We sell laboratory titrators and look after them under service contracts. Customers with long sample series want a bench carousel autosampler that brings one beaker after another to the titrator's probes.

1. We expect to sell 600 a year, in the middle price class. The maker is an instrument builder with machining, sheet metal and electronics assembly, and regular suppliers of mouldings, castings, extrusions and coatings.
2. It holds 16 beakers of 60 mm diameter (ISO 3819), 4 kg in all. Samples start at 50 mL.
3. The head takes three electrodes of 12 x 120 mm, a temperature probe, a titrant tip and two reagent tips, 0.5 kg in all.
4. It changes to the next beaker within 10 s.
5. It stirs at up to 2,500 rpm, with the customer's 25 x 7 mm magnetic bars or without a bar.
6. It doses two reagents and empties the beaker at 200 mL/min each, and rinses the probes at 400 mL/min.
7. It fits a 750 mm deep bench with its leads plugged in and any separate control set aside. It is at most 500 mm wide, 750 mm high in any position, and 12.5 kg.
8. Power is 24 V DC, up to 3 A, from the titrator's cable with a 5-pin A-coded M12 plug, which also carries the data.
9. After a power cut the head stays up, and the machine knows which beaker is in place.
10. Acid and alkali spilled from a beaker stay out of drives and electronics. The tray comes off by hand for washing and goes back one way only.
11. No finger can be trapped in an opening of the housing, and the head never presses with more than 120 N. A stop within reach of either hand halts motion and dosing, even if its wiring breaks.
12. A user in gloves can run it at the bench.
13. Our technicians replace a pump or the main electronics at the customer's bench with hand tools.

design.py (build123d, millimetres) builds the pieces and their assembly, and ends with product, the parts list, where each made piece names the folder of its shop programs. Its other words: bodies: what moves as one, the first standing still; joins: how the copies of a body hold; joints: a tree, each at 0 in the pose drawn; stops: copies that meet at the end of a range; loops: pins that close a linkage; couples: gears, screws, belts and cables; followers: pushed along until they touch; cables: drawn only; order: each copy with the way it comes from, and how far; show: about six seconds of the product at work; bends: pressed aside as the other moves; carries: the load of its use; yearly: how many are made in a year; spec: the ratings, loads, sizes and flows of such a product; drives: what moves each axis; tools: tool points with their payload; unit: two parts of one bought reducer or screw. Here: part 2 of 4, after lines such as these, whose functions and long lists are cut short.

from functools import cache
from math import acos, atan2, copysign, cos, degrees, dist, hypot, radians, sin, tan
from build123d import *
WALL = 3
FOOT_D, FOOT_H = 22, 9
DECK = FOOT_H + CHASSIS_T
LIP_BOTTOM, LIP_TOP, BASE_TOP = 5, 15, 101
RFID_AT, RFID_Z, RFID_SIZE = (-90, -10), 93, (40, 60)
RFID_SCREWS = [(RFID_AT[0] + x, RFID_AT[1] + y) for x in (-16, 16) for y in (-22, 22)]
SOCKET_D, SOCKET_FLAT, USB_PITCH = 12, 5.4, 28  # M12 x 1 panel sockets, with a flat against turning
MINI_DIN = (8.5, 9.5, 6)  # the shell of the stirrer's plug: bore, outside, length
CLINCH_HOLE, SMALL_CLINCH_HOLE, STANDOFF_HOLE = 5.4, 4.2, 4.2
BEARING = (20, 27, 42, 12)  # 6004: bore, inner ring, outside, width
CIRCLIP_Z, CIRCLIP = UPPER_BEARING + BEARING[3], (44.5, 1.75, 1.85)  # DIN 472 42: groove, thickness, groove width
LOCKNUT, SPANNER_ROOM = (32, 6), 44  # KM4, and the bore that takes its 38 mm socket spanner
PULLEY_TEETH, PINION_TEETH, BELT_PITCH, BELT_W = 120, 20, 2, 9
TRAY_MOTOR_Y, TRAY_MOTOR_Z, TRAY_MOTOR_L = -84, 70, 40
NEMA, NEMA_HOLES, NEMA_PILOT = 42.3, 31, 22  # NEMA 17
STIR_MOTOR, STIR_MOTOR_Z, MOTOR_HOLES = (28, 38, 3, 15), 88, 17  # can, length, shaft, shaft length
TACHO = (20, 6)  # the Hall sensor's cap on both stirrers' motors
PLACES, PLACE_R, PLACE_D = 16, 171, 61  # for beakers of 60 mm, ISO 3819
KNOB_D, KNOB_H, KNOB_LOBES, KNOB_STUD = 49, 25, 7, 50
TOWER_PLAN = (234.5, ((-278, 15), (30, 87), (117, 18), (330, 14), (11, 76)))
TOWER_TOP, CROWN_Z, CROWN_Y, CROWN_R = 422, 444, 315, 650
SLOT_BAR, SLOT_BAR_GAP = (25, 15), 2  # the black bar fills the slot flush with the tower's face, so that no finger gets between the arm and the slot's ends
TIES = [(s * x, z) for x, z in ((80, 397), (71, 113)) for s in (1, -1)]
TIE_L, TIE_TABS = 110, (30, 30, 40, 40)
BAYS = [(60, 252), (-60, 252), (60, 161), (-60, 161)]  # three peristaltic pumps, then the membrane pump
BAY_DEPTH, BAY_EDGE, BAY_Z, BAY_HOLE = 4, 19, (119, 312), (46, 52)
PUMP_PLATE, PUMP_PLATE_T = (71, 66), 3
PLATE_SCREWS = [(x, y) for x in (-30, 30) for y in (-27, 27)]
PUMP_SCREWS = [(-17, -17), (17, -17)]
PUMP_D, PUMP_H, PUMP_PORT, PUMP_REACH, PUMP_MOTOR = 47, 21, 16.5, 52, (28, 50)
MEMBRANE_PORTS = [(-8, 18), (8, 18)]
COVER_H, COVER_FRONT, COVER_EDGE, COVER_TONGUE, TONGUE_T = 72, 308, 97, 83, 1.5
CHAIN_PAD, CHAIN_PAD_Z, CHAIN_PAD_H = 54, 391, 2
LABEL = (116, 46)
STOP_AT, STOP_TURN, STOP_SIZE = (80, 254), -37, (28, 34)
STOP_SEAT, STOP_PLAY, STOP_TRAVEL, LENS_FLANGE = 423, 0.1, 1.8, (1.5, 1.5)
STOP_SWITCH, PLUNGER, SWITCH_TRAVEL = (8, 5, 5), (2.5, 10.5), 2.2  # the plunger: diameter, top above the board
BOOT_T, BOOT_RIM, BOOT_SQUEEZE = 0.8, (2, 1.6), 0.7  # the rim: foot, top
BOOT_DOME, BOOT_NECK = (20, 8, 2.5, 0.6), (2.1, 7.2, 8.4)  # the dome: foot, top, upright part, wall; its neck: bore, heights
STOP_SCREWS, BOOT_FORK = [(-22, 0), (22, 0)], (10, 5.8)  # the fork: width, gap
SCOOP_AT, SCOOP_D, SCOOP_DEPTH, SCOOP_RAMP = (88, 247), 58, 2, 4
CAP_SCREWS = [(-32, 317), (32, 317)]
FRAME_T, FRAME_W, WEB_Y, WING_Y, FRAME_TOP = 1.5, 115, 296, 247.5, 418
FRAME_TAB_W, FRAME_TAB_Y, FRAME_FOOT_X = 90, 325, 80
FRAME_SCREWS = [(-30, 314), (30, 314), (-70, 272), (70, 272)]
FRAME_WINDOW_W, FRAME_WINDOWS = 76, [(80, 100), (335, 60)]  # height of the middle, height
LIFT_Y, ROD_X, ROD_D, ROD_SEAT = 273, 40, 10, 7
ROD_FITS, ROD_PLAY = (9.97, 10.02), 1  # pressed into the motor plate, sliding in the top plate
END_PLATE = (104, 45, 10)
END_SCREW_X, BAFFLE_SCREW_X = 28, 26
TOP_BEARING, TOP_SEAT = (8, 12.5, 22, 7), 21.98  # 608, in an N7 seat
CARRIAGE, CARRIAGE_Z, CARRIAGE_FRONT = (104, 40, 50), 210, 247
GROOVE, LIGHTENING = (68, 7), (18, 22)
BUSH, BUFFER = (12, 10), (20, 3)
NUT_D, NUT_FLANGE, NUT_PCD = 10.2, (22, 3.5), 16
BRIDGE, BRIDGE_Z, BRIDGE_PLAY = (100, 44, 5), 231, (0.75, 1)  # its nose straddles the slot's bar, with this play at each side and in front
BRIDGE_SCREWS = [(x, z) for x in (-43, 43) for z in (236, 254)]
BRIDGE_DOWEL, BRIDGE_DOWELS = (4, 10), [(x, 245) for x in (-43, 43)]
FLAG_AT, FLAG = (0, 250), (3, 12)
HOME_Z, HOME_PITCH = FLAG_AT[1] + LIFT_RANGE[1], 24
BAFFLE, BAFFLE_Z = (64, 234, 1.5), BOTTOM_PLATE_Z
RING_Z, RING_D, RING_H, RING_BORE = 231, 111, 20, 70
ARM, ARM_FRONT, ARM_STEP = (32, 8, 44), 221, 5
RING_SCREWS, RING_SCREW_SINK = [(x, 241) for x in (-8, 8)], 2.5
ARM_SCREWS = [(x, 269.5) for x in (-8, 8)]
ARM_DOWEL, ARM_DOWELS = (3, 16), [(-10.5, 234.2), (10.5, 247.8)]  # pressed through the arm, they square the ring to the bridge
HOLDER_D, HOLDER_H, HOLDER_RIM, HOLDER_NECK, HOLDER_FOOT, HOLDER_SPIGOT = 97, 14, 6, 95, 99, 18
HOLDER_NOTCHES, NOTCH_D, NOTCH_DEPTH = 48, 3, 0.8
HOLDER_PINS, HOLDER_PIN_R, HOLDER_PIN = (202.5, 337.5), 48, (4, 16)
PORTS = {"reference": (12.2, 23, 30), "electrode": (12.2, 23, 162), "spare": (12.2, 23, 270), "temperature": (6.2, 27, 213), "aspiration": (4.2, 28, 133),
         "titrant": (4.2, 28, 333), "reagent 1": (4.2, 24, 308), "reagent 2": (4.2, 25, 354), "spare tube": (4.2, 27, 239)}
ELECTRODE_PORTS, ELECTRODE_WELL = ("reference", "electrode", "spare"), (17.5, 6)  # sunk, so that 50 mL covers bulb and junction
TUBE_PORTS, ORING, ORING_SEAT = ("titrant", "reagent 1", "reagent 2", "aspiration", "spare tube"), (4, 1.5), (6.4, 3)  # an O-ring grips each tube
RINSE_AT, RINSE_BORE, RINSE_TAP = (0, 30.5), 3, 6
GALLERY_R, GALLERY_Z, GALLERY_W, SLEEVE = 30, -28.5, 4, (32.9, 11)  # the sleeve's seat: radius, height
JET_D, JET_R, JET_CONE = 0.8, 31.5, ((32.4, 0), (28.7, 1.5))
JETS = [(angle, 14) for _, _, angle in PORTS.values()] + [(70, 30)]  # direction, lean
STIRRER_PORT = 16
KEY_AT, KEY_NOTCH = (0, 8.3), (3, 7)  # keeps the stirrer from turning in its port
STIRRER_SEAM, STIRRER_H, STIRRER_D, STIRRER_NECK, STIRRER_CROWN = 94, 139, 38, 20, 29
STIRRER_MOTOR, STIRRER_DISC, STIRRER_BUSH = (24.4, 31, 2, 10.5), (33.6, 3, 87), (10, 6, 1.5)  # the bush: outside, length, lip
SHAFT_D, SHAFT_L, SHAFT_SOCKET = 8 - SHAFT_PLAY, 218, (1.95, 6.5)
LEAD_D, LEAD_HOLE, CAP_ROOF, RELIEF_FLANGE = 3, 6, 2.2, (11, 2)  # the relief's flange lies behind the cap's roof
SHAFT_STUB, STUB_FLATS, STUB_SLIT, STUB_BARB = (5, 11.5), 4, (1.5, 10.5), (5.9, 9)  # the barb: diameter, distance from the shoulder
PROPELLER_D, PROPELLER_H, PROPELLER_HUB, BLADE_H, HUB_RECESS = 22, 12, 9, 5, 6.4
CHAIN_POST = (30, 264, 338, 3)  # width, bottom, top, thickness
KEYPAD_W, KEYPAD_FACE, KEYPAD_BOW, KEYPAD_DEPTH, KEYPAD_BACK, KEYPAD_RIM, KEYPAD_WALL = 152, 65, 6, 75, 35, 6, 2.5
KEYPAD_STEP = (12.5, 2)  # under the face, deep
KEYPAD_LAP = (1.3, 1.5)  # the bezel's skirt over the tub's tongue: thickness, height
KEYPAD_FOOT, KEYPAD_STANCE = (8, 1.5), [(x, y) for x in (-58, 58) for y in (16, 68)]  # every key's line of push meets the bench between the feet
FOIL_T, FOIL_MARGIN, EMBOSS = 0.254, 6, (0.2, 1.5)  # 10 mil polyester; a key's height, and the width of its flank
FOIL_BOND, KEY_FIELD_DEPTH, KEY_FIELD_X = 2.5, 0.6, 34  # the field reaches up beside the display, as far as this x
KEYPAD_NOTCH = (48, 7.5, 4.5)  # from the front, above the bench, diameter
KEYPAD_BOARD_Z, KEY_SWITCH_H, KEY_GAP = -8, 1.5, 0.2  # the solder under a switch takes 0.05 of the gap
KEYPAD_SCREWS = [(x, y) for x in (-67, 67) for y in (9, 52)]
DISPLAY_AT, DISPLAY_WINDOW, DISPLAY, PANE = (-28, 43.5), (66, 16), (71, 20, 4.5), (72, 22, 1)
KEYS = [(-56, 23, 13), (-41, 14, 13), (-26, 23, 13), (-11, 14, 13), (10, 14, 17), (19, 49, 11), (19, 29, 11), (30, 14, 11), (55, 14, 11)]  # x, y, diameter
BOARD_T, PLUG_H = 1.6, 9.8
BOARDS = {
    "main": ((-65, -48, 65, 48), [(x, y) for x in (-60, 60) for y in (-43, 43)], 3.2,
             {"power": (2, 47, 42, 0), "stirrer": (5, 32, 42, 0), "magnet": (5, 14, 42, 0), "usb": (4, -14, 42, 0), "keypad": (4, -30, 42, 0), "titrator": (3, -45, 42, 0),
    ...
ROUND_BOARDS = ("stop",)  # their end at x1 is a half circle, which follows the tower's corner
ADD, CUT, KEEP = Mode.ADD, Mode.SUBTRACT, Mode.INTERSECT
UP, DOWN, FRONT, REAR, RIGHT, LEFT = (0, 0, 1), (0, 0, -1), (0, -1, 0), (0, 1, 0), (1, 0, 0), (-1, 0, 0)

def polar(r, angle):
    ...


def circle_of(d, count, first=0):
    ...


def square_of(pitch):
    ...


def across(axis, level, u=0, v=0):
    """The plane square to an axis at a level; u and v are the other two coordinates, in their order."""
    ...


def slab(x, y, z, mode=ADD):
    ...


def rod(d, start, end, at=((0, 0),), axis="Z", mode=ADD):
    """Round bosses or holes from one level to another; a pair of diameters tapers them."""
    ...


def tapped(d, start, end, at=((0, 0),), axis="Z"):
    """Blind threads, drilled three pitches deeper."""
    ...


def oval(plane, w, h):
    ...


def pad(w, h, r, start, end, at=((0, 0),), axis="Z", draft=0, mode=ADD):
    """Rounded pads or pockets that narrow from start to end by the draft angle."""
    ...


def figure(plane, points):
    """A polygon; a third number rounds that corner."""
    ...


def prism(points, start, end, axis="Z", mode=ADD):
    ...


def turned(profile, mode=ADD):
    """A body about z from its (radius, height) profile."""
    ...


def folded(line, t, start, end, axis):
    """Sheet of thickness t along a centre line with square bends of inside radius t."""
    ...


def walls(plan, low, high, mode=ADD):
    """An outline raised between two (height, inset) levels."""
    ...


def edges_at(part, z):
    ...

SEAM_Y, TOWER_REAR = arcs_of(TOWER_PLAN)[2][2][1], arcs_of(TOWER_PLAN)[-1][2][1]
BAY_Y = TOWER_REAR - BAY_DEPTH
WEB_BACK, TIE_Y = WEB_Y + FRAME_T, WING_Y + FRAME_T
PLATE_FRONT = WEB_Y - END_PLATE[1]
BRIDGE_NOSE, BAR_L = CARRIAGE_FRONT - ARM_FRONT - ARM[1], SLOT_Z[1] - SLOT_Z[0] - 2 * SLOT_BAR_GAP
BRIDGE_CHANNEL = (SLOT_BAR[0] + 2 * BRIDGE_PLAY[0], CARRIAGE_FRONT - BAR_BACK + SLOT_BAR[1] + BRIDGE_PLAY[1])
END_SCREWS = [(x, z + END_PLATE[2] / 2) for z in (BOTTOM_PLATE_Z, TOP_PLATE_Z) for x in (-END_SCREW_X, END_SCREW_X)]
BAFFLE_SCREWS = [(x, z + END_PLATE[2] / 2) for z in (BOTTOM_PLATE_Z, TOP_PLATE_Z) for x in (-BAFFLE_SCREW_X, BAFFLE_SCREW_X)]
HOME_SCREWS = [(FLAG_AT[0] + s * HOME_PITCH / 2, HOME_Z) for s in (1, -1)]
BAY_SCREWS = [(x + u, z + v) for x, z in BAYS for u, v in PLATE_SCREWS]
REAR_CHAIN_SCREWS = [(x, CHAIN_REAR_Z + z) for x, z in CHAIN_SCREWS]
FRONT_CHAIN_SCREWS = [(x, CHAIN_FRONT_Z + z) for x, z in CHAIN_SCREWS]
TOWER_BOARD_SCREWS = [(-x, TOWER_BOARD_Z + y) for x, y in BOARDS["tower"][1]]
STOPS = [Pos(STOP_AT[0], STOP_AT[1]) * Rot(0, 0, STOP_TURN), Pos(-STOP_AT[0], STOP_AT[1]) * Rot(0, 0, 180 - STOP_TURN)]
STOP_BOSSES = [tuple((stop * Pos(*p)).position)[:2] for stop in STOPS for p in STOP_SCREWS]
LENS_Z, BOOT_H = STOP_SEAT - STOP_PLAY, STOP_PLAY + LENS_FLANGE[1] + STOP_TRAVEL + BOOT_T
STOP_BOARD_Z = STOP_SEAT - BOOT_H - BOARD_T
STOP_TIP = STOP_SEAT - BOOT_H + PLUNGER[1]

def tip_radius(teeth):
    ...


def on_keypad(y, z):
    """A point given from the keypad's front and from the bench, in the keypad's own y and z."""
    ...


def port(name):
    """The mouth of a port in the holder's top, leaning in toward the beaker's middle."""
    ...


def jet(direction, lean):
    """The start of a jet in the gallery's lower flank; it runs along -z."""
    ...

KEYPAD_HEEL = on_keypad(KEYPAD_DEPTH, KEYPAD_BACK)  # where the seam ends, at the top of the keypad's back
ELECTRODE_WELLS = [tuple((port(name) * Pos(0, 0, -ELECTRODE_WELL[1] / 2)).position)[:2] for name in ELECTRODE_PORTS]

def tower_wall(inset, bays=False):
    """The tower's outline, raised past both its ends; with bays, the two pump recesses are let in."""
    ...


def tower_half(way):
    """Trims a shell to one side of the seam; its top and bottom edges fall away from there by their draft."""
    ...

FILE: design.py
def cover_room(side, z, play=0):
    """What a side cover takes from the rear shell: a notch round the corner, and a pocket under the pump plate."""
    half, lean = COVER_H / 2 - play, (TOWER_REAR - COVER_FRONT) * tan(radians(1))
    with BuildPart() as room:
        prism([(COVER_FRONT + play, z - half + lean, 6), (TOWER_REAR, z - half), (TOWER_REAR, z + half), (COVER_FRONT + play, z + half - lean, 6)], side * (COVER_EDGE + play), side * 130, "X")
        pad(30 - 2 * play, 2 * half - 0.2, 5, BAY_Y - TONGUE_T, BAY_Y + 1, [(side * (COVER_TONGUE + 15), z)], "Y")
    return room.part


@cache
def rear_room():
    with BuildPart() as room:
        add(tower_wall(WALL, True))
        pad(CHAIN_PAD - 2 * WALL, CHAIN_PAD - 2 * WALL, 5, TOWER_REAR - WALL - 1, TOWER_REAR + CHAIN_PAD_H - WALL, [(0, CHAIN_PAD_Z)], "Y", 10)
    return room.part


def seam_rebate():
    """The room for the front shell's tongue"""
    with BuildPart() as rebate:
        walls(TOWER_PLAN, (BASE_TOP + 5, WALL / 2), (TOWER_TOP - 5, WALL / 2))
        slab((-150, 150), (SEAM_Y - 1, SEAM_Y + 2.3), (0, TOWER_TOP), KEEP)
    return rebate.part


def make_tower_rear():
    pad_y, post_end = TOWER_REAR + CHAIN_PAD_H, TIE_Y + TIE_L
    with BuildPart() as shell:
        add(tower_wall(0, True))
        pad(CHAIN_PAD, CHAIN_PAD, 8, TOWER_REAR - 1, pad_y, [(0, CHAIN_PAD_Z)], "Y", 10)
        add(rear_room(), mode=CUT)
        tower_half(1)
        add(seam_rebate(), mode=CUT)
        rod((13, 13.4), post_end, TOWER_REAR - 1, TIES, "Y")
        rod((8.6, 9), post_end + WALL, TOWER_REAR + 1, TIES, "Y", CUT)
        rod(4.5, post_end, post_end + WALL, TIES, "Y", CUT)
        rod((7.6, 8), BAY_Y - 9.5, BAY_Y - 1, BAY_SCREWS, "Y")
        rod((7.6, 8), pad_y - 8, pad_y - 1, REAR_CHAIN_SCREWS, "Y")
        add([cover_room(copysign(1, x), z) for x, z in BAYS], mode=CUT)
        rod(4, BAY_Y - 10, BAY_Y, BAY_SCREWS, "Y", CUT)
        rod(4, pad_y - 9, pad_y, REAR_CHAIN_SCREWS, "Y", CUT)
        pad(*BAY_HOLE, 4, BAY_Y - WALL - 0.5, BAY_Y, BAYS, "Y", -1, CUT)
    return shell.part


def make_side_cover():
    """The right cover about the height of its bay; turned over, it fits the left."""
    x, z = BAYS[0]
    with BuildPart() as cover:
        add(tower_wall(0, True).moved(Pos(0, 0, -z)))
        with BuildPart(mode=CUT):
            walls(TOWER_PLAN, (-COVER_H, WALL - 0.5), (COVER_H, WALL - 0.5))
            slab((0, 150), (0, BAY_Y - TONGUE_T), (-COVER_H, COVER_H), KEEP)
        add(cover_room(1, 0, 0.2), mode=KEEP)
        rod(3.4, BAY_Y - TONGUE_T, BAY_Y, [(x + u, v) for u, v in PLATE_SCREWS if u > 0], "Y", CUT)
    return cover.part


def bay_plate():
    with BuildPart() as plate:
        pad(*PUMP_PLATE, 3, -PUMP_PLATE_T, 0)
        rod(3.4, -PUMP_PLATE_T, 0, PLATE_SCREWS, mode=CUT)
        rod((3.4, 6.8), -1.7, 0, PLATE_SCREWS, mode=CUT)
    return plate.part


def make_pump_plate():
    with BuildPart() as plate:
        add(bay_plate())
        rod(PUMP_MOTOR[0] + 0.5, -PUMP_PLATE_T, 0, mode=CUT)
        rod(3.4, -PUMP_PLATE_T, 0, PUMP_SCREWS, mode=CUT)
    return plate.part


def make_membrane_plate():
    with BuildPart() as plate:
        add(bay_plate())
        rod(8.3, -PUMP_PLATE_T, 0, MEMBRANE_PORTS, mode=CUT)
    return plate.part


def crown(depth, mode=KEEP):
    """The piece of a ball that gives the cap its crown, or one that lies so much deeper."""
    r, centre = CROWN_R - depth, (0, CROWN_Y, CROWN_Z - CROWN_R)
    with BuildSketch(Plane(centre, x_dir=RIGHT, z_dir=(0, *polar(1, 14 + 180)))) as section:
        with BuildLine():
            ThreePointArc(polar(r, 76), (0, r), polar(r, 104))
            Polyline(polar(r, 104), polar(r - 90, 104), polar(r - 90, 76), polar(r, 76))
        make_face()
    revolve(section.sketch, Axis(centre, LEFT), 28, mode=mode)


def scoops(under=0):
    """The two sunk corners round the stop buttons, which ramp up into the crown; or what lies so far under them."""
    x, y = SCOOP_AT[0], SCOOP_AT[1] - CROWN_Y
    out = Vector(x, y, (CROWN_R ** 2 - x ** 2 - y ** 2) ** 0.5).normalized()
    with BuildPart() as cone:
        rod((SCOOP_D - 4 * SCOOP_RAMP, SCOOP_D + 6 * SCOOP_RAMP), -3 * SCOOP_DEPTH, 2 * SCOOP_DEPTH)
    with BuildPart() as scoop:
        with Locations(Plane(Vector(0, CROWN_Y, CROWN_Z - CROWN_R) + out * (CROWN_R - 1.1 * under), z_dir=out)):
            add(cone.part)
        crown(SCOOP_DEPTH + under, CUT)
        mirror(about=Plane.YZ)
    return scoop.part


@cache
def cap_room():
    with BuildPart() as room:
        walls(TOWER_PLAN, (TOWER_TOP - 1, WALL - 0.05), (CROWN_Z + 1, WALL + 0.55))
        crown(WALL)
        add(scoops(WALL), mode=CUT)
    return room.part


def lens_holes(low=0.6, high=1.1):
    """Both lenses' outlines, wider by so much at their seats and at the crown."""
    with BuildPart() as ovals:
        for stop in STOPS:
            loft([oval(Plane(stop * Pos(0, 0, z)), STOP_SIZE[0] + more, STOP_SIZE[1] + more) for z, more in ((STOP_SEAT, low), (CROWN_Z, high))], ruled=True)
    return ovals.part


def make_tower_cap():
    with BuildPart() as inside:  # collars, bosses and locating ribs
        add(lens_holes(7.2, 7.7))
        rod((5.6, 6.1), STOP_BOARD_Z + BOARD_T, CROWN_Z, STOP_BOSSES)
        rod((2.4, 2.05), STOP_BOARD_Z, STOP_BOARD_Z + 18, STOP_BOSSES, mode=CUT)
        rod((7, 7.8), FRAME_TOP, CROWN_Z, CAP_SCREWS)
        rod((2.8, 2.5), FRAME_TOP, CROWN_Z - 5, CAP_SCREWS, mode=CUT)
        crown(WALL - 0.5)
    with BuildPart() as ribs:
        pad(1.4, 200, 0, TOWER_TOP - 3, CROWN_Z, [(x, CROWN_Y - 20) for x in (-40, 40)], draft=-0.6)
        with BuildPart(mode=KEEP):
            walls(TOWER_PLAN, (TOWER_TOP - 3, WALL + 0.6), (TOWER_TOP, WALL + 0.3))
            walls(TOWER_PLAN, (TOWER_TOP, WALL - 1), (CROWN_Z, WALL - 1))
            walls(TOWER_PLAN, (TOWER_TOP - 3, WALL + 5), (CROWN_Z, WALL + 6), CUT)
        crown(WALL - 0.5)
    with BuildPart() as label:
        pad(*LABEL, 6, TOWER_TOP, CROWN_Z + 1, [(0, CROWN_Y - 8)], draft=-3)
        crown(0.8, CUT)
    with BuildPart() as cap:
        walls(TOWER_PLAN, (TOWER_TOP, 0), (CROWN_Z + 1, 0.6))
        crown(0)
        fillet(cap.faces().filter_by(GeomType.SPHERE).edges(), 4)
        add([scoops(), label.part], mode=CUT)
        add(cap_room(), mode=CUT)
        with BuildPart():
            add(inside.part)
            add(scoops(0.5), mode=CUT)
        add(ribs.part)
        add(lens_holes(), mode=CUT)
    return cap.part


def make_stop_lens():
    """About the top of its flange; x points down the slope of the cap."""
    (u, v), (more, t), off = STOP_SIZE, LENS_FLANGE, hypot(STOP_AT[0], STOP_AT[1] - CROWN_Y)
    top = Plane((0, 0, round(CROWN_Z - off ** 2 / 2 / CROWN_R - SCOOP_DEPTH + 1.5 - LENS_Z)), x_dir=(CROWN_R, 0, -off), z_dir=(off, 0, CROWN_R))
    with BuildPart() as room:
        loft([oval(Plane.XY.offset(z), u - less, v - less) for z, less in ((-t, 3.2), (6, 3.5), (18, 4))], ruled=True)
        split(bisect_by=top.offset(-1.8), keep=Keep.BOTTOM)
    with BuildPart() as lens:
        loft([oval(Plane.XY.offset(z), u - less, v - less) for z, less in ((0, 0), (6, 0.2), (18, 0.65))], ruled=True)
        split(bisect_by=top, keep=Keep.BOTTOM)
        fillet(lens.faces().sort_by(Axis.Z)[-1].edges(), 1.5)
        extrude(oval(Plane.XY, u + 2 * more, v + 2 * more), -t)
        add(room.part, mode=CUT)
        rod((2.8, 3), STOP_TIP - LENS_Z, top.origin.Z - 1)
    return lens.part


def make_stop_boot():
    """Translucent. Its rim is squeezed between the cap's collar and the board; the neck of its dome is stretched over the switch's plunger and goes down with it"""
    (u, v), (foot, top, upright, t), (bore, h, lip) = [size + 2 * LENS_FLANGE[0] + 1 for size in STOP_SIZE], BOOT_DOME, BOOT_NECK
    with BuildPart() as boot:
        loft([oval(Plane.XY.offset(z), u + 2 * rim, v + 2 * rim) for z, rim in zip((0, BOOT_H + BOOT_SQUEEZE), BOOT_RIM)], ruled=True)
        extrude(oval(Plane.XY.offset(BOOT_T), u, v), BOOT_H, mode=CUT)
        pad(2 * STOP_SCREWS[1][0], BOOT_FORK[0], 1, 0, BOOT_T)  # two forks locate it on the cap's bosses
        rod(BOOT_FORK[1], 0, BOOT_T, STOP_SCREWS, mode=CUT)
        turned([(0, 0), (foot / 2 + t + 0.1, 0), (foot / 2 + t, upright + t / 2), (top / 2 + t / 2, h + t), (bore / 2 + 1.2, h + t), (bore / 2 + 1, lip), (0, lip)])
        turned([(0, 0), (foot / 2 + 0.1, 0), (foot / 2, upright), (top / 2, h), (bore / 2 + 0.3, h), (bore / 2, h + 0.3), (bore / 2, lip), (0, lip)], CUT)
    return boot.part


# ================================================================ lift
def make_tower_frame():
    t, x, low, high = FRAME_T, FRAME_W / 2 - FRAME_T / 2, DECK + 6, FRAME_TOP - 6
    web, wing, edge = WEB_Y + t / 2, WING_Y + t / 2, WING_Y + 6
    with BuildPart() as frame:
        folded([(-x, edge), (-x, web), (x, web), (x, edge)], t, low, high, "Z")
        for (tie_x, z), h in zip(TIES, TIE_TABS):
            s = copysign(1, tie_x)
            folded([(s * x, edge + 1), (s * x, wing), (tie_x + s * 8, wing)], t, z - h / 2, z + h / 2, "Z")
        folded([(web, low + 1), (web, DECK + t / 2), (FRAME_TAB_Y, DECK + t / 2)], t, -FRAME_TAB_W / 2, FRAME_TAB_W / 2, "X")
        folded([(web, high - 1), (web, FRAME_TOP - t / 2), (FRAME_TAB_Y, FRAME_TOP - t / 2)], t, -FRAME_TAB_W / 2, FRAME_TAB_W / 2, "X")
        for foot_x, y in FRAME_SCREWS[2:]:
            s = copysign(1, foot_x)
            folded([(s * x, low + 1), (s * x, DECK + t / 2), (s * FRAME_FOOT_X, DECK + t / 2)], t, y - 14, y + 14, "Y")
        rod(CLINCH_HOLE, DECK, DECK + t, FRAME_SCREWS, mode=CUT)
        rod(4, FRAME_TOP - t, FRAME_TOP, CAP_SCREWS, mode=CUT)
        rod(4.5, WING_Y, TIE_Y, TIES, "Y", CUT)
        rod(4.5, WEB_Y, WEB_BACK, END_SCREWS, "Y", CUT)
        rod(STANDOFF_HOLE, WEB_Y, WEB_BACK, TOWER_BOARD_SCREWS, "Y", CUT)
        rod(SMALL_CLINCH_HOLE, WEB_Y, WEB_BACK, HOME_SCREWS, "Y", CUT)
        pad(14, 7, 0.5, WEB_Y, WEB_BACK, [(FLAG_AT[0], HOME_Z)], "Y", mode=CUT)
        for z, h in FRAME_WINDOWS:
            pad(FRAME_WINDOW_W, h, 10, WEB_Y, WEB_BACK, [(0, z)], "Y", mode=CUT)
    return frame.part


def end_plate(rods_from, seat):
    """A plate about the lead screw, with the seats of both rods in the face at that height."""
    w, _, t = END_PLATE
    with BuildPart() as plate:
        slab((-w / 2, w / 2), (PLATE_FRONT - LIFT_Y, WEB_Y - LIFT_Y), (0, t))
        way = -1 if rods_from else 1
        rod(seat, rods_from, rods_from + way * ROD_SEAT, circle_of(2 * ROD_X, 2), mode=CUT)
        rod((seat + 0.8, seat), rods_from, rods_from + way * 0.4, circle_of(2 * ROD_X, 2), mode=CUT)
        tapped(4, WEB_Y - LIFT_Y, WEB_Y - LIFT_Y - 10, [(x, t / 2) for x in (-END_SCREW_X, END_SCREW_X)], "Y")
        tapped(3, PLATE_FRONT - LIFT_Y, PLATE_FRONT - LIFT_Y + 8, [(x, t / 2) for x in (-BAFFLE_SCREW_X, BAFFLE_SCREW_X)], "Y")
    return plate.part


def make_motor_plate():
    t = END_PLATE[2]
    with BuildPart() as plate:
        add(end_plate(t, ROD_FITS[0]))
        rod(NEMA_PILOT + 0.1, 0, t, mode=CUT)
        rod(3.4, 0, t, square_of(NEMA_HOLES), mode=CUT)
        rod(6.5, t - 4, t, square_of(NEMA_HOLES), mode=CUT)
    return plate.part


def make_top_plate():
    with BuildPart() as plate:
        add(end_plate(0, ROD_FITS[1]))
        rod(TOP_SEAT, 0, TOP_BEARING[3], mode=CUT)
        rod((TOP_SEAT + 0.8, TOP_SEAT), 0, 0.4, mode=CUT)
        rod(TOP_BEARING[2] - 4, 0, END_PLATE[2], mode=CUT)
    return plate.part

def make_carriage():
    (w, depth, h), front = CARRIAGE, CARRIAGE_FRONT - LIFT_Y
    with BuildPart() as carriage:
        slab((-w / 2, w / 2), (front, front + depth), (0, h))
        slab((-GROOVE[0] / 2, GROOVE[0] / 2), (front, front + GROOVE[1]), (0, h), CUT)  # the baffle runs through here
        rod(BUSH[0], 0, h, circle_of(2 * ROD_X, 2), mode=CUT)
        for z, way in ((0, 1), (h, -1)):
            rod((BUSH[0] + 0.8, BUSH[0]), z, z + way * 0.4, circle_of(2 * ROD_X, 2), mode=CUT)
        rod(NUT_D + 0.3, 0, h, mode=CUT)
        rod(LIGHTENING[0], 0, h, [(s * LIGHTENING[1], -2) for s in (1, -1)], mode=CUT)
        rod(NUT_FLANGE[0] + 0.5, 0, NUT_FLANGE[1], mode=CUT)
        tapped(3, NUT_FLANGE[1], NUT_FLANGE[1] + 8, circle_of(NUT_PCD, 2, 90))
        rod(BRIDGE_DOWEL[0] - 0.02, front, front + BRIDGE_DOWEL[1] - BRIDGE[2], [(x, z - CARRIAGE_Z) for x, z in BRIDGE_DOWELS], "Y", CUT)
        tapped(4, front, front + 10, [(x, z - CARRIAGE_Z) for x, z in BRIDGE_SCREWS], "Y")
        rod(FLAG[0] - 0.02, front + depth, front + depth - FLAG[1] / 2, [(FLAG_AT[0], FLAG_AT[1] - CARRIAGE_Z)], "Y", CUT)
    return carriage.part


def make_carriage_bridge():
    """About its back; its nose reaches through the slot to the head's arm."""
    (w, h, t), (channel, depth) = BRIDGE, BRIDGE_CHANNEL
    with BuildPart() as bridge:
        slab((-w / 2, w / 2), (0, h), (0, t))
        slab((-ARM[0] / 2, ARM[0] / 2), (0, h), (t, BRIDGE_NOSE))
        slab((-channel / 2, channel / 2), (0, h), (0, depth), CUT)
        for size, points in ((4.5, BRIDGE_SCREWS), (4, ARM_SCREWS), (BRIDGE_DOWEL[0] + 0.02, BRIDGE_DOWELS), (ARM_DOWEL[0] + 0.02, ARM_DOWELS)):
            rod(size, 0, BRIDGE_NOSE, [(x, z - BRIDGE_Z) for x, z in points], mode=CUT)
    return bridge.part


def make_slot_bar():
    """Cemented to the baffle."""
    w, t = SLOT_BAR
    with BuildPart() as bar:
        slab((-w / 2, w / 2), (-t, 0), (0, BAR_L))
    return bar.part


def make_baffle():
    w, h, t = BAFFLE
    with BuildPart() as baffle:
        pad(w, h, 2, 0, t, [(0, h / 2)])
        rod(3.4, 0, t, [(x, z - BAFFLE_Z) for x, z in BAFFLE_SCREWS], mode=CUT)
    return baffle.part


# ================================================================ head
def make_head_arm():
    w, depth, h = ARM
    with BuildPart() as arm:
        slab((-w / 2, w / 2), (0, depth), (0, h))
        slab((-w / 2, w / 2), (0, ARM_STEP), (RING_H, h), CUT)
        rod(4.5, 0, depth, [(x, z - RING_Z) for x, z in RING_SCREWS + ARM_SCREWS], "Y", CUT)
        rod(8, depth - RING_SCREW_SINK, depth, [(x, z - RING_Z) for x, z in RING_SCREWS], "Y", CUT)
        rod(ARM_DOWEL[0] - 0.02, 0, depth, [(x, z - RING_Z) for x, z in ARM_DOWELS], "Y", CUT)
    return arm.part


def ring_profiles():
    r, bore = RING_D / 2, RING_BORE / 2
    return [(r - 2, 0), (r, 2), (r, RING_H - 1.5), (r - 1.5, RING_H)], [(bore + 0.5, 0), (bore, 0.5), (bore, RING_H - 1), (bore + 1, RING_H)]


def make_head_ring():
    (outside, inside), back = ring_profiles(), ARM_FRONT - PLACE_R
    with BuildPart() as ring:
        turned(outside + inside[::-1])
        slab((-RING_D / 2, RING_D / 2), (back, RING_D), (0, RING_H), CUT)
        tapped(4, back, back - 11.5, [(x, z - RING_Z) for x, z in RING_SCREWS], "Y")
        rod(ARM_DOWEL[0] + 0.02, back, back - 6, [(x, z - RING_Z) for x, z in ARM_DOWELS], "Y", CUT)
        rod(HOLDER_PIN[0] - 0.05, RING_H - HOLDER_PIN[1] / 2, RING_H, [polar(HOLDER_PIN_R, a) for a in HOLDER_PINS], mode=CUT)
    return ring.part


def holder_profile():
    """From the end of the spigot up to the top, which is at zero."""
    spigot, low, r, (seat, h) = RING_BORE / 2 - 0.1, -HOLDER_H - HOLDER_SPIGOT, HOLDER_D / 2, SLEEVE
    return [(seat - 0.3, low), (seat, low + 0.3), (seat, low + h), (spigot, low + h), (spigot, -HOLDER_H), (HOLDER_FOOT / 2, -HOLDER_H), (HOLDER_FOOT / 2, 1 - HOLDER_H), (HOLDER_NECK / 2, -HOLDER_RIM),
            (r, 0.5 - HOLDER_RIM), (r, -2), (r - 2, 0)]


def sleeve_profiles():
    r, bore, h = RING_BORE / 2 - 0.1, SLEEVE[0] + 0.03, SLEEVE[1]
    return [(r - 1, 0), (r, 1), (r, h - 0.3), (r - 0.3, h)], [(bore + 0.3, 0), (bore, 0.3), (bore, h - 0.5), (bore + 0.5, h)]


def make_rinse_sleeve():
    """Cemented over the gallery"""
    outside, inside = sleeve_profiles()
    with BuildPart() as sleeve:
        turned(outside + inside[::-1])
    return sleeve.part


def make_electrode_holder():
    profile = holder_profile()
    low, (seat, depth), point = profile[0][1], ORING_SEAT, tan(radians(31))
    with BuildPart() as oring_seat:
        turned([(0, 1), (seat / 2, 1), (seat / 2, -depth), (0, -depth - point * seat / 2)])
    with BuildPart() as holder:
        turned([(0, low + JET_CONE[1][1]), *[(r, low + z) for r, z in JET_CONE[::-1]], *profile, (0, 0)])
        rod(STIRRER_PORT, low, 0, mode=CUT)
        rod(KEY_NOTCH[0], -KEY_NOTCH[1], 0, [KEY_AT], mode=CUT)
        rod(ELECTRODE_WELL[0], -ELECTRODE_WELL[1], 0, ELECTRODE_WELLS, mode=CUT)
        for name, (d, _, _) in PORTS.items():
            with Locations(port(name)):
                Cylinder(d / 2, 100, mode=CUT)
        with Locations(*map(port, TUBE_PORTS)):
            add(oring_seat.part, mode=CUT)
        # the rinse port, the gallery and its jets
        turned([(r, GALLERY_Z + z) for r, z in ((GALLERY_R, 0), (RING_BORE, 0), (RING_BORE, GALLERY_W), (GALLERY_R, GALLERY_W))], CUT)
        tapped(5, 0, -RINSE_TAP, [RINSE_AT])
        rod(RINSE_BORE, 0, GALLERY_Z + GALLERY_W / 2, [RINSE_AT], mode=CUT)
        with Locations(*[jet(*spec) * Pos(0, 0, -2) for spec in JETS]):
            Cylinder(JET_D / 2, 6, mode=CUT)
        rod(NOTCH_D, -HOLDER_RIM - 0.2, 0, circle_of(HOLDER_D + NOTCH_D - 2 * NOTCH_DEPTH, HOLDER_NOTCHES), mode=CUT)
        with BuildSketch(Plane.XY.offset(-HOLDER_H)):  # slots for the ring's two pins
            with Locations(*[Rot(0, 0, a) * Pos(HOLDER_PIN_R + 3, 0) for a in HOLDER_PINS]):
                SlotCenterToCenter(6, HOLDER_PIN[0] + 0.2)
        extrude(amount=HOLDER_H, mode=CUT)
    return holder.part


def make_chain_post():
    w, bottom, top, t = CHAIN_POST
    with BuildPart() as post:
        pad(w, top - bottom, 2, 0, t, [(0, (top - bottom) / 2)])
        rod(4.5, 0, t, [(x, z - bottom) for x, z in ARM_SCREWS], mode=CUT)
        rod(3, 0, t, [(x, z - bottom) for x, z in FRONT_CHAIN_SCREWS], mode=CUT)
    return post.part


def make_stirrer_body():
    """About its shoulder, which sits on the holder."""
    r, neck, spigot, low, (disc, _, ledge) = STIRRER_D / 2, STIRRER_NECK / 2, STIRRER_PORT / 2 - 0.05, -HOLDER_H - HOLDER_SPIGOT, STIRRER_DISC
    seat, lip, bush = STIRRER_BUSH[0] / 2, low + STIRRER_BUSH[2], low + sum(STIRRER_BUSH[1:])
    flank = [(neck, 0), (neck + 1.3, 20), (neck + 4.3, 45), (neck + 7.4, 70), (r, STIRRER_SEAM)]
    bore = [(x - 2.6, z) for x, z in flank[1:4]]
    with BuildPart() as flute:
        turned([(0, -40), (6.3, -40), (7.9, 28), (6.2, 46), (0, 46)])
    with BuildPart() as body:
        with BuildSketch(Plane.XZ):
            with BuildLine():
                Spline(*flank, tangents=((0.04, 1), (0.03, 1)))
                Polyline(flank[-1], (disc / 2 + 0.25, STIRRER_SEAM), (disc / 2 + 0.1, ledge), (r - 3.2, ledge), *bore[::-1], (neck - 3.2, 4), (spigot - 2.2, -2), (seat + 0.3, bush), (seat, bush - 1.5), (seat, lip),
                         (seat - 0.6, lip), (seat - 0.65, low), (spigot - 0.35, low), (spigot, 0), flank[0])
            make_face()
        revolve(axis=Axis.Z)
        rod((KEY_NOTCH[0] - 0.4, KEY_NOTCH[0] - 0.6), 0, 1 - KEY_NOTCH[1], [KEY_AT])
        with Locations(Pos(0, -21.6, 48) * Rot(6.4, 0, 0)):
            add(flute.part, mode=CUT)
    return body.part


def make_stirrer_cap():
    """About its seam with the body."""
    r, top, h, spigot = STIRRER_D / 2, STIRRER_CROWN / 2, STIRRER_H - STIRRER_SEAM, STIRRER_DISC[0] / 2
    reach = STIRRER_SEAM - sum(STIRRER_DISC[1:])
    with BuildPart() as label:
        slab((-6, 6), (-r, 0), (11, 23))
        rod((2 * r - 0.5, 2 * top - 0.5), 0, h, mode=CUT)
    with BuildPart() as cap:
        turned([(LEAD_HOLE / 2, h), (top, h, 7), (r, 0), (spigot + 0.15, 0), (spigot + 0.05, -reach), (spigot - 1.2, -reach), (spigot - 1.4, 8), (top - 1.8, h - CAP_ROOF, 5), (LEAD_HOLE / 2, h - CAP_ROOF)])
        add(label.part, mode=CUT)
    return cap.part


def make_stirrer_disc():
    d, t, _ = STIRRER_DISC
    with BuildPart() as disc:
        rod(d, 0, t)
        rod(7.2, 0, t, mode=CUT)
        rod(3.4, 0, t, circle_of(MOTOR_HOLES, 2), mode=CUT)
    return disc.part


def shaft_profile():
    """From the stub's end; the barb's steep flank lets the propeller go at about 13 N."""
    r, stub, barb, shoulder = SHAFT_D / 2, SHAFT_STUB[0] / 2, STUB_BARB[0] / 2, SHAFT_STUB[1] - SHAFT_L
    root = shoulder - STUB_BARB[1]
    return [(stub - 0.3, -SHAFT_L), (barb, root - 0.8), (barb, root - 0.4), (stub, root), (stub, shoulder), (r - 0.5, shoulder), (r, shoulder + 0.5), (r, -0.5), (r - 0.5, 0)]


def make_stirrer_shaft():
    """Its socket is pressed home on the motor's knurled shaft. Its split stub snaps into the propeller, and drives it by two flats"""
    with BuildPart() as shaft:
        turned([(0, -SHAFT_L), *shaft_profile(), (0, 0)])
        rod(SHAFT_SOCKET[0], -SHAFT_SOCKET[1], 0, mode=CUT)
        for s in (1, -1):
            slab((-SHAFT_D, SHAFT_D), (s * STUB_FLATS / 2, s * SHAFT_D), (-SHAFT_L, SHAFT_STUB[1] - SHAFT_L), CUT)
        pad(STUB_SLIT[0], 2 * STUB_SLIT[1], STUB_SLIT[0] / 2, -SHAFT_D, SHAFT_D, [(0, -SHAFT_L)], "Y", mode=CUT)
    return shaft.part


def blade(shadow=False):
    """A leaning blade; with shadow, the room under it as well."""
    levels = [(-PROPELLER_H, -2.2, 2.6 if shadow else -0.6, PROPELLER_D / 2), (BLADE_H - PROPELLER_H, 0.6, 2.2, PROPELLER_D / 2 - 2)]
    with BuildPart(mode=Mode.PRIVATE) as body:
        loft([figure(across("Z", z), [(3, a), (tip, a), (tip, b), (3, b)]) for z, a, b, tip in levels], ruled=True)
    return body.part


def make_propeller():
    """About the top of its hub."""
    first = blade()
    with BuildPart() as socket:
        rod((SHAFT_STUB[0] + 0.3, SHAFT_STUB[0] + 0.1), 0, -STUB_BARB[1])
        pad(SHAFT_D, STUB_FLATS + 0.3, 0, 0, -STUB_BARB[1], draft=0.6, mode=KEEP)
    with BuildPart() as propeller:
        rod((PROPELLER_HUB, PROPELLER_HUB - 0.4), -PROPELLER_H, 0)
        with PolarLocations(0, 3):
            add(first)
        add(socket.part, mode=CUT)
        rod(HUB_RECESS, -PROPELLER_H, -STUB_BARB[1], mode=CUT)
    return propeller.part


# ================================================================ keypad
def keypad_face(z, inset, corner=2, retreat=0, rear=KEYPAD_HEEL[0]):
    """The keypad's outline; retreat sets its bowed front further back."""
    w, sag = KEYPAD_W / 2, KEYPAD_BOW
    r = (w ** 2 + sag ** 2) / (2 * sag)
    with BuildSketch(Plane.XY.offset(z)) as face:
        with Locations((0, r - sag + retreat)):
            Circle(r - inset)
        with Locations((0, rear - inset)):
            Rectangle(2 * (w - inset), 2 * rear, align=(Align.CENTER, Align.MAX), mode=KEEP)
        fillet([v for v in face.vertices() if abs(abs(v.X) - w + inset) < 0.01], corner)
    return face.sketch


def keypad_walls(top, bottom, mode=ADD):
    """The keypad's outline between two (height, inset, corner radius, retreat) levels."""
    loft([keypad_face(*top), keypad_face(*bottom)], ruled=True, mode=mode)


def seam_z(y):
    """The keypad's seam falls away from its face toward its back."""
    return -KEYPAD_RIM + (KEYPAD_HEEL[1] + KEYPAD_RIM) * min(1, y / KEYPAD_HEEL[0])


def past_seam(way, lift=0, mode=KEEP):
    """All that lies over the seam (1) or under it (-1)."""
    ends = [(y, seam_z(y) + lift) for y in (-KEYPAD_DEPTH, KEYPAD_HEEL[0], 2 * KEYPAD_DEPTH)]
    prism(ends + [(y, z + way * KEYPAD_W) for y, z in ends[::-1]], -KEYPAD_W, KEYPAD_W, "X", mode)


def key_discs(start, end, more, narrower=0, mode=ADD):
    for x, y, d in KEYS:
        rod((d + more, d + more - narrower) if narrower else d + more, start, end, [(x, y)], mode=mode)


def keypad_hood(t):
    """The bezel's outside, or with t the room inside it."""
    (y, z), shift = KEYPAD_HEEL, 1.3 * t
    edge, foot = Vector(KEYPAD_FACE - shift, 0), Vector(y - shift, z + KEYPAD_LAP[1] + 1)
    with BuildPart() as hood:
        keypad_walls((-t, t + 0.25, 3.2 - t), (z - 1, t, 3.4 - t))
        if not t:
            fillet(edges_at(hood, 0), 1.5)
        prism([tuple(p)[:2] for p in (edge * 2 - foot, foot * 2 - edge, foot * 2 - edge + Vector(0, 50))], -KEYPAD_W, KEYPAD_W, "X", CUT)  # the bevel behind the face
    return hood.part


def bezel_room():
    skirt, lap = KEYPAD_LAP
    with BuildPart() as room:
        keypad_walls((0, skirt, 2), (KEYPAD_HEEL[1] - 1, skirt, 2))
        past_seam(-1, lap + 0.2)
        add(keypad_hood(KEYPAD_WALL))
        rod(1.7, -KEYPAD_WALL, -1.6, KEYPAD_SCREWS)
    return room.part


def make_keypad_bezel():
    t, (w, h, pane) = KEYPAD_WALL, PANE
    right, low = DISPLAY_AT[0] + w / 2 + FOIL_BOND, DISPLAY_AT[1] - h / 2 - FOIL_BOND
    with BuildPart() as field:
        extrude(keypad_face(-FOIL_T - KEY_FIELD_DEPTH, FOIL_MARGIN + FOIL_BOND, rear=KEYPAD_FACE), KEY_FIELD_DEPTH)
        slab((-KEYPAD_W, right), (low, KEYPAD_FACE), (-t, 0), CUT)
        slab((KEY_FIELD_X, KEYPAD_W), (low, KEYPAD_FACE), (-t, 0), CUT)
    with BuildPart() as bezel:
        add(keypad_hood(0))
        past_seam(1)
        add(bezel_room(), mode=CUT)
        extrude(keypad_face(-FOIL_T, FOIL_MARGIN - 0.2, rear=KEYPAD_FACE), FOIL_T, mode=CUT)
        add(field.part, mode=CUT)
        rod((5, 4.7), -t, KEYPAD_BOARD_Z, KEYPAD_SCREWS)
        rod(1.7, KEYPAD_BOARD_Z, -t, KEYPAD_SCREWS, mode=CUT)
        pad(w + 0.4, h + 0.4, 1.2, -FOIL_T - pane, 0, [DISPLAY_AT], mode=CUT)
        pad(DISPLAY_WINDOW[0] + 2, DISPLAY_WINDOW[1] + 2, 1, -t, 0, [DISPLAY_AT], mode=CUT)
        key_discs(-t, 0, 1, mode=CUT)
    return bezel.part


def keypad_wedge(t):
    """The tub's outside, or with t the room inside it; both run on past the seam."""
    floor, back = KEYPAD_FOOT[1] + t, KEYPAD_DEPTH - 0.3 - t
    with BuildPart() as wedge:
        keypad_walls((-3, 0.3 + t, 3.5 - t), (-55, 1 + t, 3.2 - t, 11))
        with BuildPart(mode=CUT):  # the front steps back under its rim
            slab((-KEYPAD_W, KEYPAD_W), (-2 * KEYPAD_BOW, KEYPAD_FACE / 2), (-55, t - KEYPAD_STEP[0]))
            keypad_walls((-3, t - 1, 3.5 - t, KEYPAD_STEP[1] + 1.3), (-55, t - 1, 3.2 - t, 13), CUT)
        prism([on_keypad(-30, floor), (*on_keypad(back, floor), 3 - t), on_keypad(back, 90), on_keypad(-30, 90)], -KEYPAD_W, KEYPAD_W, "X", KEEP)
    return wedge.part


def tub_wells():
    with BuildPart() as wells:
        rod((4.6, 5.4), KEYPAD_BOARD_Z - BOARD_T - 3, -50, KEYPAD_SCREWS)
    return wells.part


def tub_moulding():
    seat, (skirt, lap) = KEYPAD_BOARD_Z - BOARD_T, KEYPAD_LAP
    with BuildPart() as tubes:
        rod((7.4, 8.2), seat, -48, KEYPAD_SCREWS)
        pad(1.2, KEYPAD_FACE, 0, seat, -48, [(0, KEYPAD_FACE / 2 - KEYPAD_BOW)], draft=-0.6)  # a rib under the board's middle
        add(keypad_wedge(1), mode=KEEP)
    with BuildPart() as tongue:
        keypad_walls((-3, skirt + 0.15, 1.9), (KEYPAD_HEEL[1] - 1, skirt + 0.15, 1.9))
        past_seam(-1, lap)
        past_seam(1)
    with BuildPart() as tub:
        add(keypad_wedge(0))
        past_seam(-1)
        add(tongue.part)
        add(keypad_wedge(KEYPAD_WALL - 0.1), mode=CUT)
        add(tubes.part)
        add(tub_wells(), mode=CUT)
        rod(2.5, seat - 3, seat, KEYPAD_SCREWS, mode=CUT)
    return tub.part


def make_keypad_tub():
    with BuildPart() as tub:
        add(tub_moulding())
        for s in (1, -1):
            rod(KEYPAD_NOTCH[2], s * (KEYPAD_W / 2 - 6), s * KEYPAD_W, [on_keypad(*KEYPAD_NOTCH[:2])], "X", CUT)
    return tub.part


def embossed(z):
    """The keys, raised from a level."""
    with BuildPart() as keys:
        key_discs(z, z + EMBOSS[0], 0, 2 * EMBOSS[1])
    return keys.part


def foil_blank():
    with BuildPart() as blank:
        extrude(keypad_face(0, FOIL_MARGIN, rear=KEYPAD_FACE), FOIL_T)
        pad(*DISPLAY_WINDOW, 1, 0, FOIL_T, [DISPLAY_AT], mode=CUT)
    return blank.part


def make_keypad_foil():
    """Bonded to the bezel at its border and to the pane, it closes the face."""
    with BuildPart() as foil:
        add(foil_blank())
        add(embossed(FOIL_T))
        add(embossed(0), mode=CUT)
    return foil.part


def make_display_pane():
    with BuildPart() as pane:
        pad(*PANE[:2], 1, 0, PANE[2])
    return pane.part


def make_key_mat():
    """Carries the push on the foil down to the switches"""
    under = -KEYPAD_WALL - 1
    with BuildPart() as mat:
        prism([(-64, 4.5, 2), (64, 4.5, 2), (64, 32, 2), (28, 32, 2), (28, 57, 2), (10, 57, 2), (10, 32, 2), (-64, 32, 2)], under, -KEYPAD_WALL)
        key_discs(-KEYPAD_WALL, -KEYPAD_WALL / 2, 0.6, 0.1)  # collars, which the bezel's holes guide
        key_discs(-KEYPAD_WALL, EMBOSS[0] - FOIL_T, -2 * EMBOSS[1], 0.2)
        rod((4.5, 4), under, KEYPAD_BOARD_Z + KEY_SWITCH_H + KEY_GAP, [k[:2] for k in KEYS])
        rod((3, 2.8), under, KEYPAD_BOARD_Z, [(-58, 10), (-42, 29), (-26, 10), (-10, 27), (5, 28), (20, 7), (26, 39), (43, 8), (43, 26), (60, 26)])
    return mat.part


# ================================================================ boards
def bare_board(name):
    (x0, y0, x1, y1), holes, d, _ = BOARDS[name]
    with BuildPart() as board:
        r = (y1 - y0) / 2 * (name in ROUND_BOARDS)
        slab((x0, x1 - r), (y0, y1), (0, BOARD_T))
        if r:
            rod(2 * r, 0, BOARD_T, [(x1 - r, y0 + r)])
        rod(d, 0, BOARD_T, holes, mode=CUT)
    return board.part


def make_main_board():
    return bare_board("main")


def make_tower_board():
    return bare_board("tower")


def make_encoder_board():
    return bare_board("encoder")


def make_sensor_board():
    return bare_board("sensor")


def make_stop_board():
    return bare_board("stop")


def make_keypad_board():
    return bare_board("keypad")


# ================================================================ standard parts
def hexagon(af, start, end, mode=ADD):
    prism(circle_of(af / cos(radians(30)), 6), start, end, mode=mode)


@cache
def make_screw(name):
    kind, size = name.split()
    d, length = map(float, size.lstrip("M").split("x"))
    r, tip = d / 2, 0.12 * d
    head = {"ISO4762": [(0.875 * d + (4 - d) / 8, 0), (0.875 * d + (4 - d) / 8, 0.9 * d), (0.8 * d, d)],
            "ISO7380": [(0.95 * d, 0), (0.95 * d, 0.08 * d), (0.8 * d, 0.3 * d), (0.39 * d, 0.55 * d)],
            "ISO7045": [(1.2 * d - 0.8, 0), (1.2 * d - 0.8, 0.35 * d), (0.58 * d, 0.78 * d)],
            "TAPPING": [(0.95 * d, 0), (0.95 * d, 0.48 * d), (0.63 * d, 0.83 * d)],
            "ISO10642": [(1.12 * d, 0)], "ISO4026": [(r, 0)]}[kind]
    point = [(0.1 * d, -length), (r, 0.8 * d - length)] if kind == "TAPPING" else [(r - tip, -length), (r, tip - length)]
    neck = [] if kind == "ISO4026" else [(r, -0.62 * d if kind == "ISO10642" else 0)]
    top = head[-1][1]
    with BuildPart() as screw:
        turned([(0, -length), *point, *neck, *head, (0, top)])
        if kind in ("ISO7045", "TAPPING"):
            for w, h in ((d, 0.2 * d), (0.2 * d, d)):
                pad(w, h, 0, top - 0.45 * d, top, mode=CUT)
        else:
            hexagon({"ISO4762": d / 2 + 1, "ISO4026": d / 2}.get(kind, d / 2 + 0.5), top - (0.55 if kind == "ISO4762" else 0.4) * d, top, CUT)
    return screw.part


@cache
def make_ring(bore, d, start, end):
    with BuildPart() as ring:
        rod(d, start, end)
        if bore:
            rod(bore, start, end, mode=CUT)
    return ring.part


@cache
def make_dowel(d, length):
    with BuildPart() as pin:
        turned([(0, 0), (0.4 * d, 0), (d / 2, d / 10), (d / 2, length - d / 10), (0.4 * d, length), (0, length)])
    return pin.part


def make_oring(bore, t):
    with BuildPart() as ring:
        Torus((bore + t) / 2, t / 2)
    return ring.part


def make_clinch_nut(d, shank, body):
    with BuildPart() as nut:
        turned([(d / 2, -0.9), (shank / 2, -0.9), (shank / 2, 0), (body / 2, 0), (body / 2, d / 2), (d / 2, d / 2)])
    return nut.part


def make_hex_nut(d, af, h):
    with BuildPart() as nut:
        hexagon(af, 0, h)
        rod(d, 0, h, mode=CUT)
    return nut.part


def make_locknut():
    d, h = LOCKNUT
    with BuildPart() as nut:
        turned([(BEARING[0] / 2, 0), (d / 2, 0), (d / 2, h - 2), (BEARING[1] / 2 - 0.5, h), (BEARING[0] / 2, h)])
        with PolarLocations(d / 2, 4):
            Box(4, 4, 2 * h, mode=CUT)
    return nut.part


def make_circlip():
    with BuildPart() as clip:
        rod(CIRCLIP[0], 0, CIRCLIP[1])
        rod(BEARING[2] - 5, 0, CIRCLIP[1], mode=CUT)
        slab((0, CIRCLIP[0]), (-5, 5), (0, CIRCLIP[1]), CUT)
    return clip.part


def make_foot():
    with BuildPart() as foot:
        turned([(2.2, 0), (FOOT_D / 2, 0), (FOOT_D / 2 - 1.5, -FOOT_H, 1.5), (4.5, -FOOT_H), (4.5, -4), (2.2, -4)])
    return foot.part


def make_edge_strip():
    """A channel of rubber round the frame's lower window, about the window's middle on the web's back."""
    w, h = FRAME_WINDOW_W, FRAME_WINDOWS[0][1]
    with BuildPart() as strip:
        pad(w + 6, h + 6, 13, -FRAME_T - 1, 1)
        pad(w + 8, h + 8, 14, -FRAME_T, 0, mode=CUT)
        pad(w, h, 10, -FRAME_T, 0)
        pad(w - 2, h - 2, 9, -FRAME_T - 1, 1, mode=CUT)
    return strip.part


def make_tie_post():
    with BuildPart() as post:
        hexagon(7, 0, TIE_L)
        rod(4, -8, 0)
        tapped(4, TIE_L, TIE_L - 10)
    return post.part


# ================================================================ bought units
def make_stepper(length, shaft):
    with BuildPart() as motor:
        for start, end, corner in ((0, -8, 3), (-8, 10 - length, 6), (10 - length, -length, 3)):
            a, b = NEMA / 2, NEMA / 2 - corner
            prism([(a, b), (b, a), (-b, a), (-a, b), (-a, -b), (-b, -a), (b, -a), (a, -b)], start, end)
        rod(NEMA_PILOT, 0, 2)
        slab((NEMA / 2, NEMA / 2 + 5), (-8, 8), (1 - length, 9 - length))
        rod(shaft + 0.1, 2 - length, 2, mode=CUT)
        rod(3, -5.5, 0, square_of(NEMA_HOLES), mode=CUT)
    return motor.part


def make_motor_shaft(d, inside, length):
    """A motor's shaft with its flat."""
    with BuildPart() as shaft:
        rod(d, 2.1 - inside, length)
        slab((d / 2 - min(0.5, d / 5), d), (-d, d), (3, length), CUT)
    return shaft.part


def make_can_motor(d, length, shaft, _):
    with BuildPart() as motor:
        turned([(shaft / 2 + 0.05, 2), (3.5, 2), (3.5, 0), (d / 2, 0, 1), (d / 2, -length, 1), (0, -length), (0, 2 - length), (shaft / 2 + 0.05, 2 - length)])
        rod(TACHO[0], -length - TACHO[1], -length)
        rod(3, -5.5, 0, circle_of(MOTOR_HOLES, 2), mode=CUT)
    return motor.part


def make_pulley(teeth, bore, hub, height, screw_d, screw_z):
    r = tip_radius(teeth)
    rim, face = max(r + 2, hub / 2), BELT_W + 2
    with BuildPart() as pulley:
        with BuildSketch(Plane.XY.offset(1)):
            Circle(r)
            with PolarLocations(r - 0.15, teeth):
                Circle(0.6, mode=CUT)
        extrude(amount=face - 1)
        rod(2 * rim, 0, 1)
        rod(2 * rim, face, face + 1)
        rod(hub, face + 1, height)
        rod(bore, 0, height, mode=CUT)
        rod(screw_d, 0, hub, [(0, screw_z)], "X", CUT)
    return pulley.part


def make_belt():
    with BuildPart() as belt:
        for more, mode in ((1.2, ADD), (0, CUT)):
            big, small = tip_radius(PULLEY_TEETH) + more, tip_radius(PINION_TEETH) + more
            angle = 90 - degrees(acos((big - small) / -TRAY_MOTOR_Y))
            a, b = polar(big, -angle), polar(small, -angle)
            with BuildSketch():
                with BuildLine():
                    ThreePointArc(a, (0, big), (-a[0], a[1]))
                    Line((-a[0], a[1]), (-b[0], TRAY_MOTOR_Y + b[1]))
                    ThreePointArc((-b[0], TRAY_MOTOR_Y + b[1]), (0, TRAY_MOTOR_Y - small), (b[0], TRAY_MOTOR_Y + b[1]))
                    Line((b[0], TRAY_MOTOR_Y + b[1]), a)
                make_face()
            extrude(amount=BELT_W, dir=UP, mode=mode)
    return belt.part


def make_lead_nut():
    d, t = NUT_FLANGE
    with BuildPart() as nut:
        rod(d, -t, 0)
        rod(NUT_D, -5, 10)
        rod(8.1, -5, 10, mode=CUT)
        rod(3.5, -t, 0, circle_of(NUT_PCD, 4), mode=CUT)
    return nut.part


def make_home_switch():
    with BuildPart() as switch:
        pad(HOME_PITCH + 7, 6.4, 3.2, 0, 3)
        slab((-6.5, 6.5), (-3, 3), (-9.5, 0))
        slab((-2.5, 2.5), (-3, 3), (-9.5, -2), CUT)
        rod(3.2, 0, 3, circle_of(HOME_PITCH, 2), mode=CUT)
    return switch.part


def make_rfid_reader():
    with BuildPart() as reader:
        pad(*RFID_SIZE, 2, -BOARD_T, 0)
        slab((-8, 8), (20, 26), (-BOARD_T - PLUG_H, -BOARD_T))
        slab((-3, 3), (5, 11), (-BOARD_T - 1, -BOARD_T))
        rod(2.5, -BOARD_T, 0, [(x - RFID_AT[0], y - RFID_AT[1]) for x, y in RFID_SCREWS], mode=CUT)
    return reader.part


@cache
def make_connector(ways):
    """A JST XH header with its keyed plug in it."""
    w = 2.5 * ways + 2.4
    with BuildPart() as connector:
        slab((-w / 2, w / 2), (-2.9, 2.9), (0, 7))
        slab((0.9 - w / 2, w / 2 - 0.9), (-2, 2.1), (7, PLUG_H))
        pad(1, 0.9, 0, 3, 7, [(s * (w / 2 - 2), 2.5) for s in (1, -1)], mode=CUT)
    return connector.part


def socket_body():
    rod(SOCKET_D, -12, 0)
    slab((-SOCKET_D, SOCKET_D), (SOCKET_FLAT, SOCKET_D), (-12, 0), CUT)
    rod(SOCKET_D + 5, 0, 2)


def make_panel_socket(pins, keys):
    """An M12 socket; the directions of its keys are its coding."""
    with BuildPart() as socket:
        socket_body()
        rod(SOCKET_D, 2, 10)
        rod(SOCKET_D - 3, 4, 10, mode=CUT)
        rod(1, 4, 9, circle_of(5, 4, 45) + [(0, 0)] * (pins - 4))
        rod(1.5, 4, 10, [polar(SOCKET_D / 2 - 1.5, angle) for angle in keys])
    return socket.part


def make_stirrer_socket():
    bore, d, length = MINI_DIN
    with BuildPart() as socket:
        socket_body()
        rod(d - 0.02, 2 - length, 2, mode=CUT)
        rod(bore - 0.2, 2 - length, 2)
        rod(1, 2 - length, 2, [(x, y) for y, xs in ((1, (-2.6, 2.6)), (-1.4, (-1.9, 1.9))) for x in xs], mode=CUT)
        pad(1.6, 1.2, 0, 2 - length, 2, [(0, -2.8)], mode=CUT)
    return socket.part


def make_stirrer_plug():
    bore, d, length = MINI_DIN
    with BuildPart() as plug:
        turned([(bore / 2, 0), (bore / 2, 0.5 - length), (d / 2, 0.5 - length), (d / 2, 0), (6, 0), (6, 22), (3, 33), (0, 33), (0, 0)])
    return plug.part


def make_cable_plug():
    with BuildPart() as plug:
        turned([(SOCKET_D / 2, 0), (8, 0), (8, 9), (6.5, 10), (6.5, 24), (3.5, 32), (0, 32), (0, 7.5), (SOCKET_D / 2, 7.5)])
    return plug.part


def make_usb_socket():
    with BuildPart() as socket:
        pad(USB_PITCH + 7, 10, 5, -7, 0)
        slab((-8, 8), (-5, 5), (-22, -7))
        slab((-6.6, 6.6), (-2.9, 2.9), (-9, 0), CUT)
        slab((-5.5, 5.5), (0.4, 2.2), (-9, -0.5))
        rod(3, -6, 0, circle_of(USB_PITCH, 2), mode=CUT)
    return socket.part


def make_rocker():
    with BuildPart() as switch:
        pad(21, 15, 0, 0, 2)
        pad(19, 12.7, 0, -11, 0)
        pad(0.8, 4.8, 0, -17.1, -11, [(-3.5, 0), (3.5, 0)])
        prism([(-8.3, 2), (8.3, 2), (8.3, 5.1), (-8.3, 3)], -5, 5, "Y")
    return switch.part

def make_stop_switch():
    w, depth, h = STOP_SWITCH
    with BuildPart() as switch:
        pad(w, depth, 0, 0, h)
        rod(PLUNGER[0] + 0.1, h - 1.5 - SWITCH_TRAVEL, h, mode=CUT)
    return switch.part


def make_star_knob():
    r = KNOB_D / 2
    with BuildPart() as knob:
        with BuildSketch(Plane.XZ):
            with BuildLine():
                Polyline((0, KNOB_H), (0, -KNOB_STUD), (3.2, -KNOB_STUD), (4, 0.8 - KNOB_STUD), (4, 0), (r - 2, 0), (r, 2), (r, KNOB_H - 8))
                RadiusArc((r, KNOB_H - 8), (0, KNOB_H), -(r ** 2 + 8 ** 2) / 16)
            make_face()
        revolve(axis=Axis.Z)
        rod(22, 0, KNOB_H, circle_of(KNOB_D + 16, KNOB_LOBES, -90), mode=CUT)
    return knob.part


def make_pump_body():
    with BuildPart() as body:
        pad(44, 44, 10, 0, 4.5)
        rod(PUMP_MOTOR[0], -PUMP_MOTOR[1], 0)
        rod(4.1, -10, 4.5, mode=CUT)
        rod(3, 0, 4.5, PUMP_SCREWS, mode=CUT)
    return body.part


def make_pump_cap():
    r = PUMP_D / 2
    with BuildPart() as cap:
        turned([(0, 4.5), (r, 4.5), (r - 0.5, PUMP_H - 3, 4), (4, PUMP_H - 1), (4, PUMP_H), (0, PUMP_H)])
        rod(10, 0, r + 2, [(s * PUMP_PORT, 10) for s in (1, -1)], "Y")
        with PolarLocations(12, 8):
            with Locations((0, 0, PUMP_H - 2.6)):
                Box(17, 1, 2.6)
        rod(2 * PUMP_PORT + 6.6, 4.5, PUMP_H - 5, mode=CUT)
        rod(6.6, 0, r + 2, [(s * PUMP_PORT, 10) for s in (1, -1)], "Y", CUT)
    return cap.part


def make_pump_rotor():
    with BuildPart() as rotor:
        rod(4, -9.9, 14)
        rod(2 * PUMP_PORT + 1, 13.6, 15.5)
        rod(9, 5.5, 13.6, circle_of(2 * PUMP_PORT - 15.4, 3, 90))
        rod(4.5, 13.6, 15.5, circle_of(23, 6), mode=CUT)
    return rotor.part


def make_pump_tube():
    with BuildPart() as tube:
        with BuildSketch(Plane.XZ):
            with Locations((PUMP_PORT, 10)):
                Circle(3.2)
        revolve(axis=Axis.Z, revolution_arc=-180)
        ends = [(s * PUMP_PORT, 10) for s in (1, -1)]
        rod(6.4, 0, PUMP_REACH - 20, ends, "Y")
        rod((7, 9.5), PUMP_REACH - 25, PUMP_REACH - 14, ends, "Y")
        rod(8, PUMP_REACH - 14, PUMP_REACH, ends, "Y")
        for start, end in ((14, 12.5), (11.5, 10), (9, 0)):  # the couplings' collars, and their nuts with a socket for 4 mm hose
            rod(10, PUMP_REACH - start, PUMP_REACH - end, ends, "Y")
        rod(4, PUMP_REACH - 8, PUMP_REACH, ends, "Y", CUT)
    return tube.part
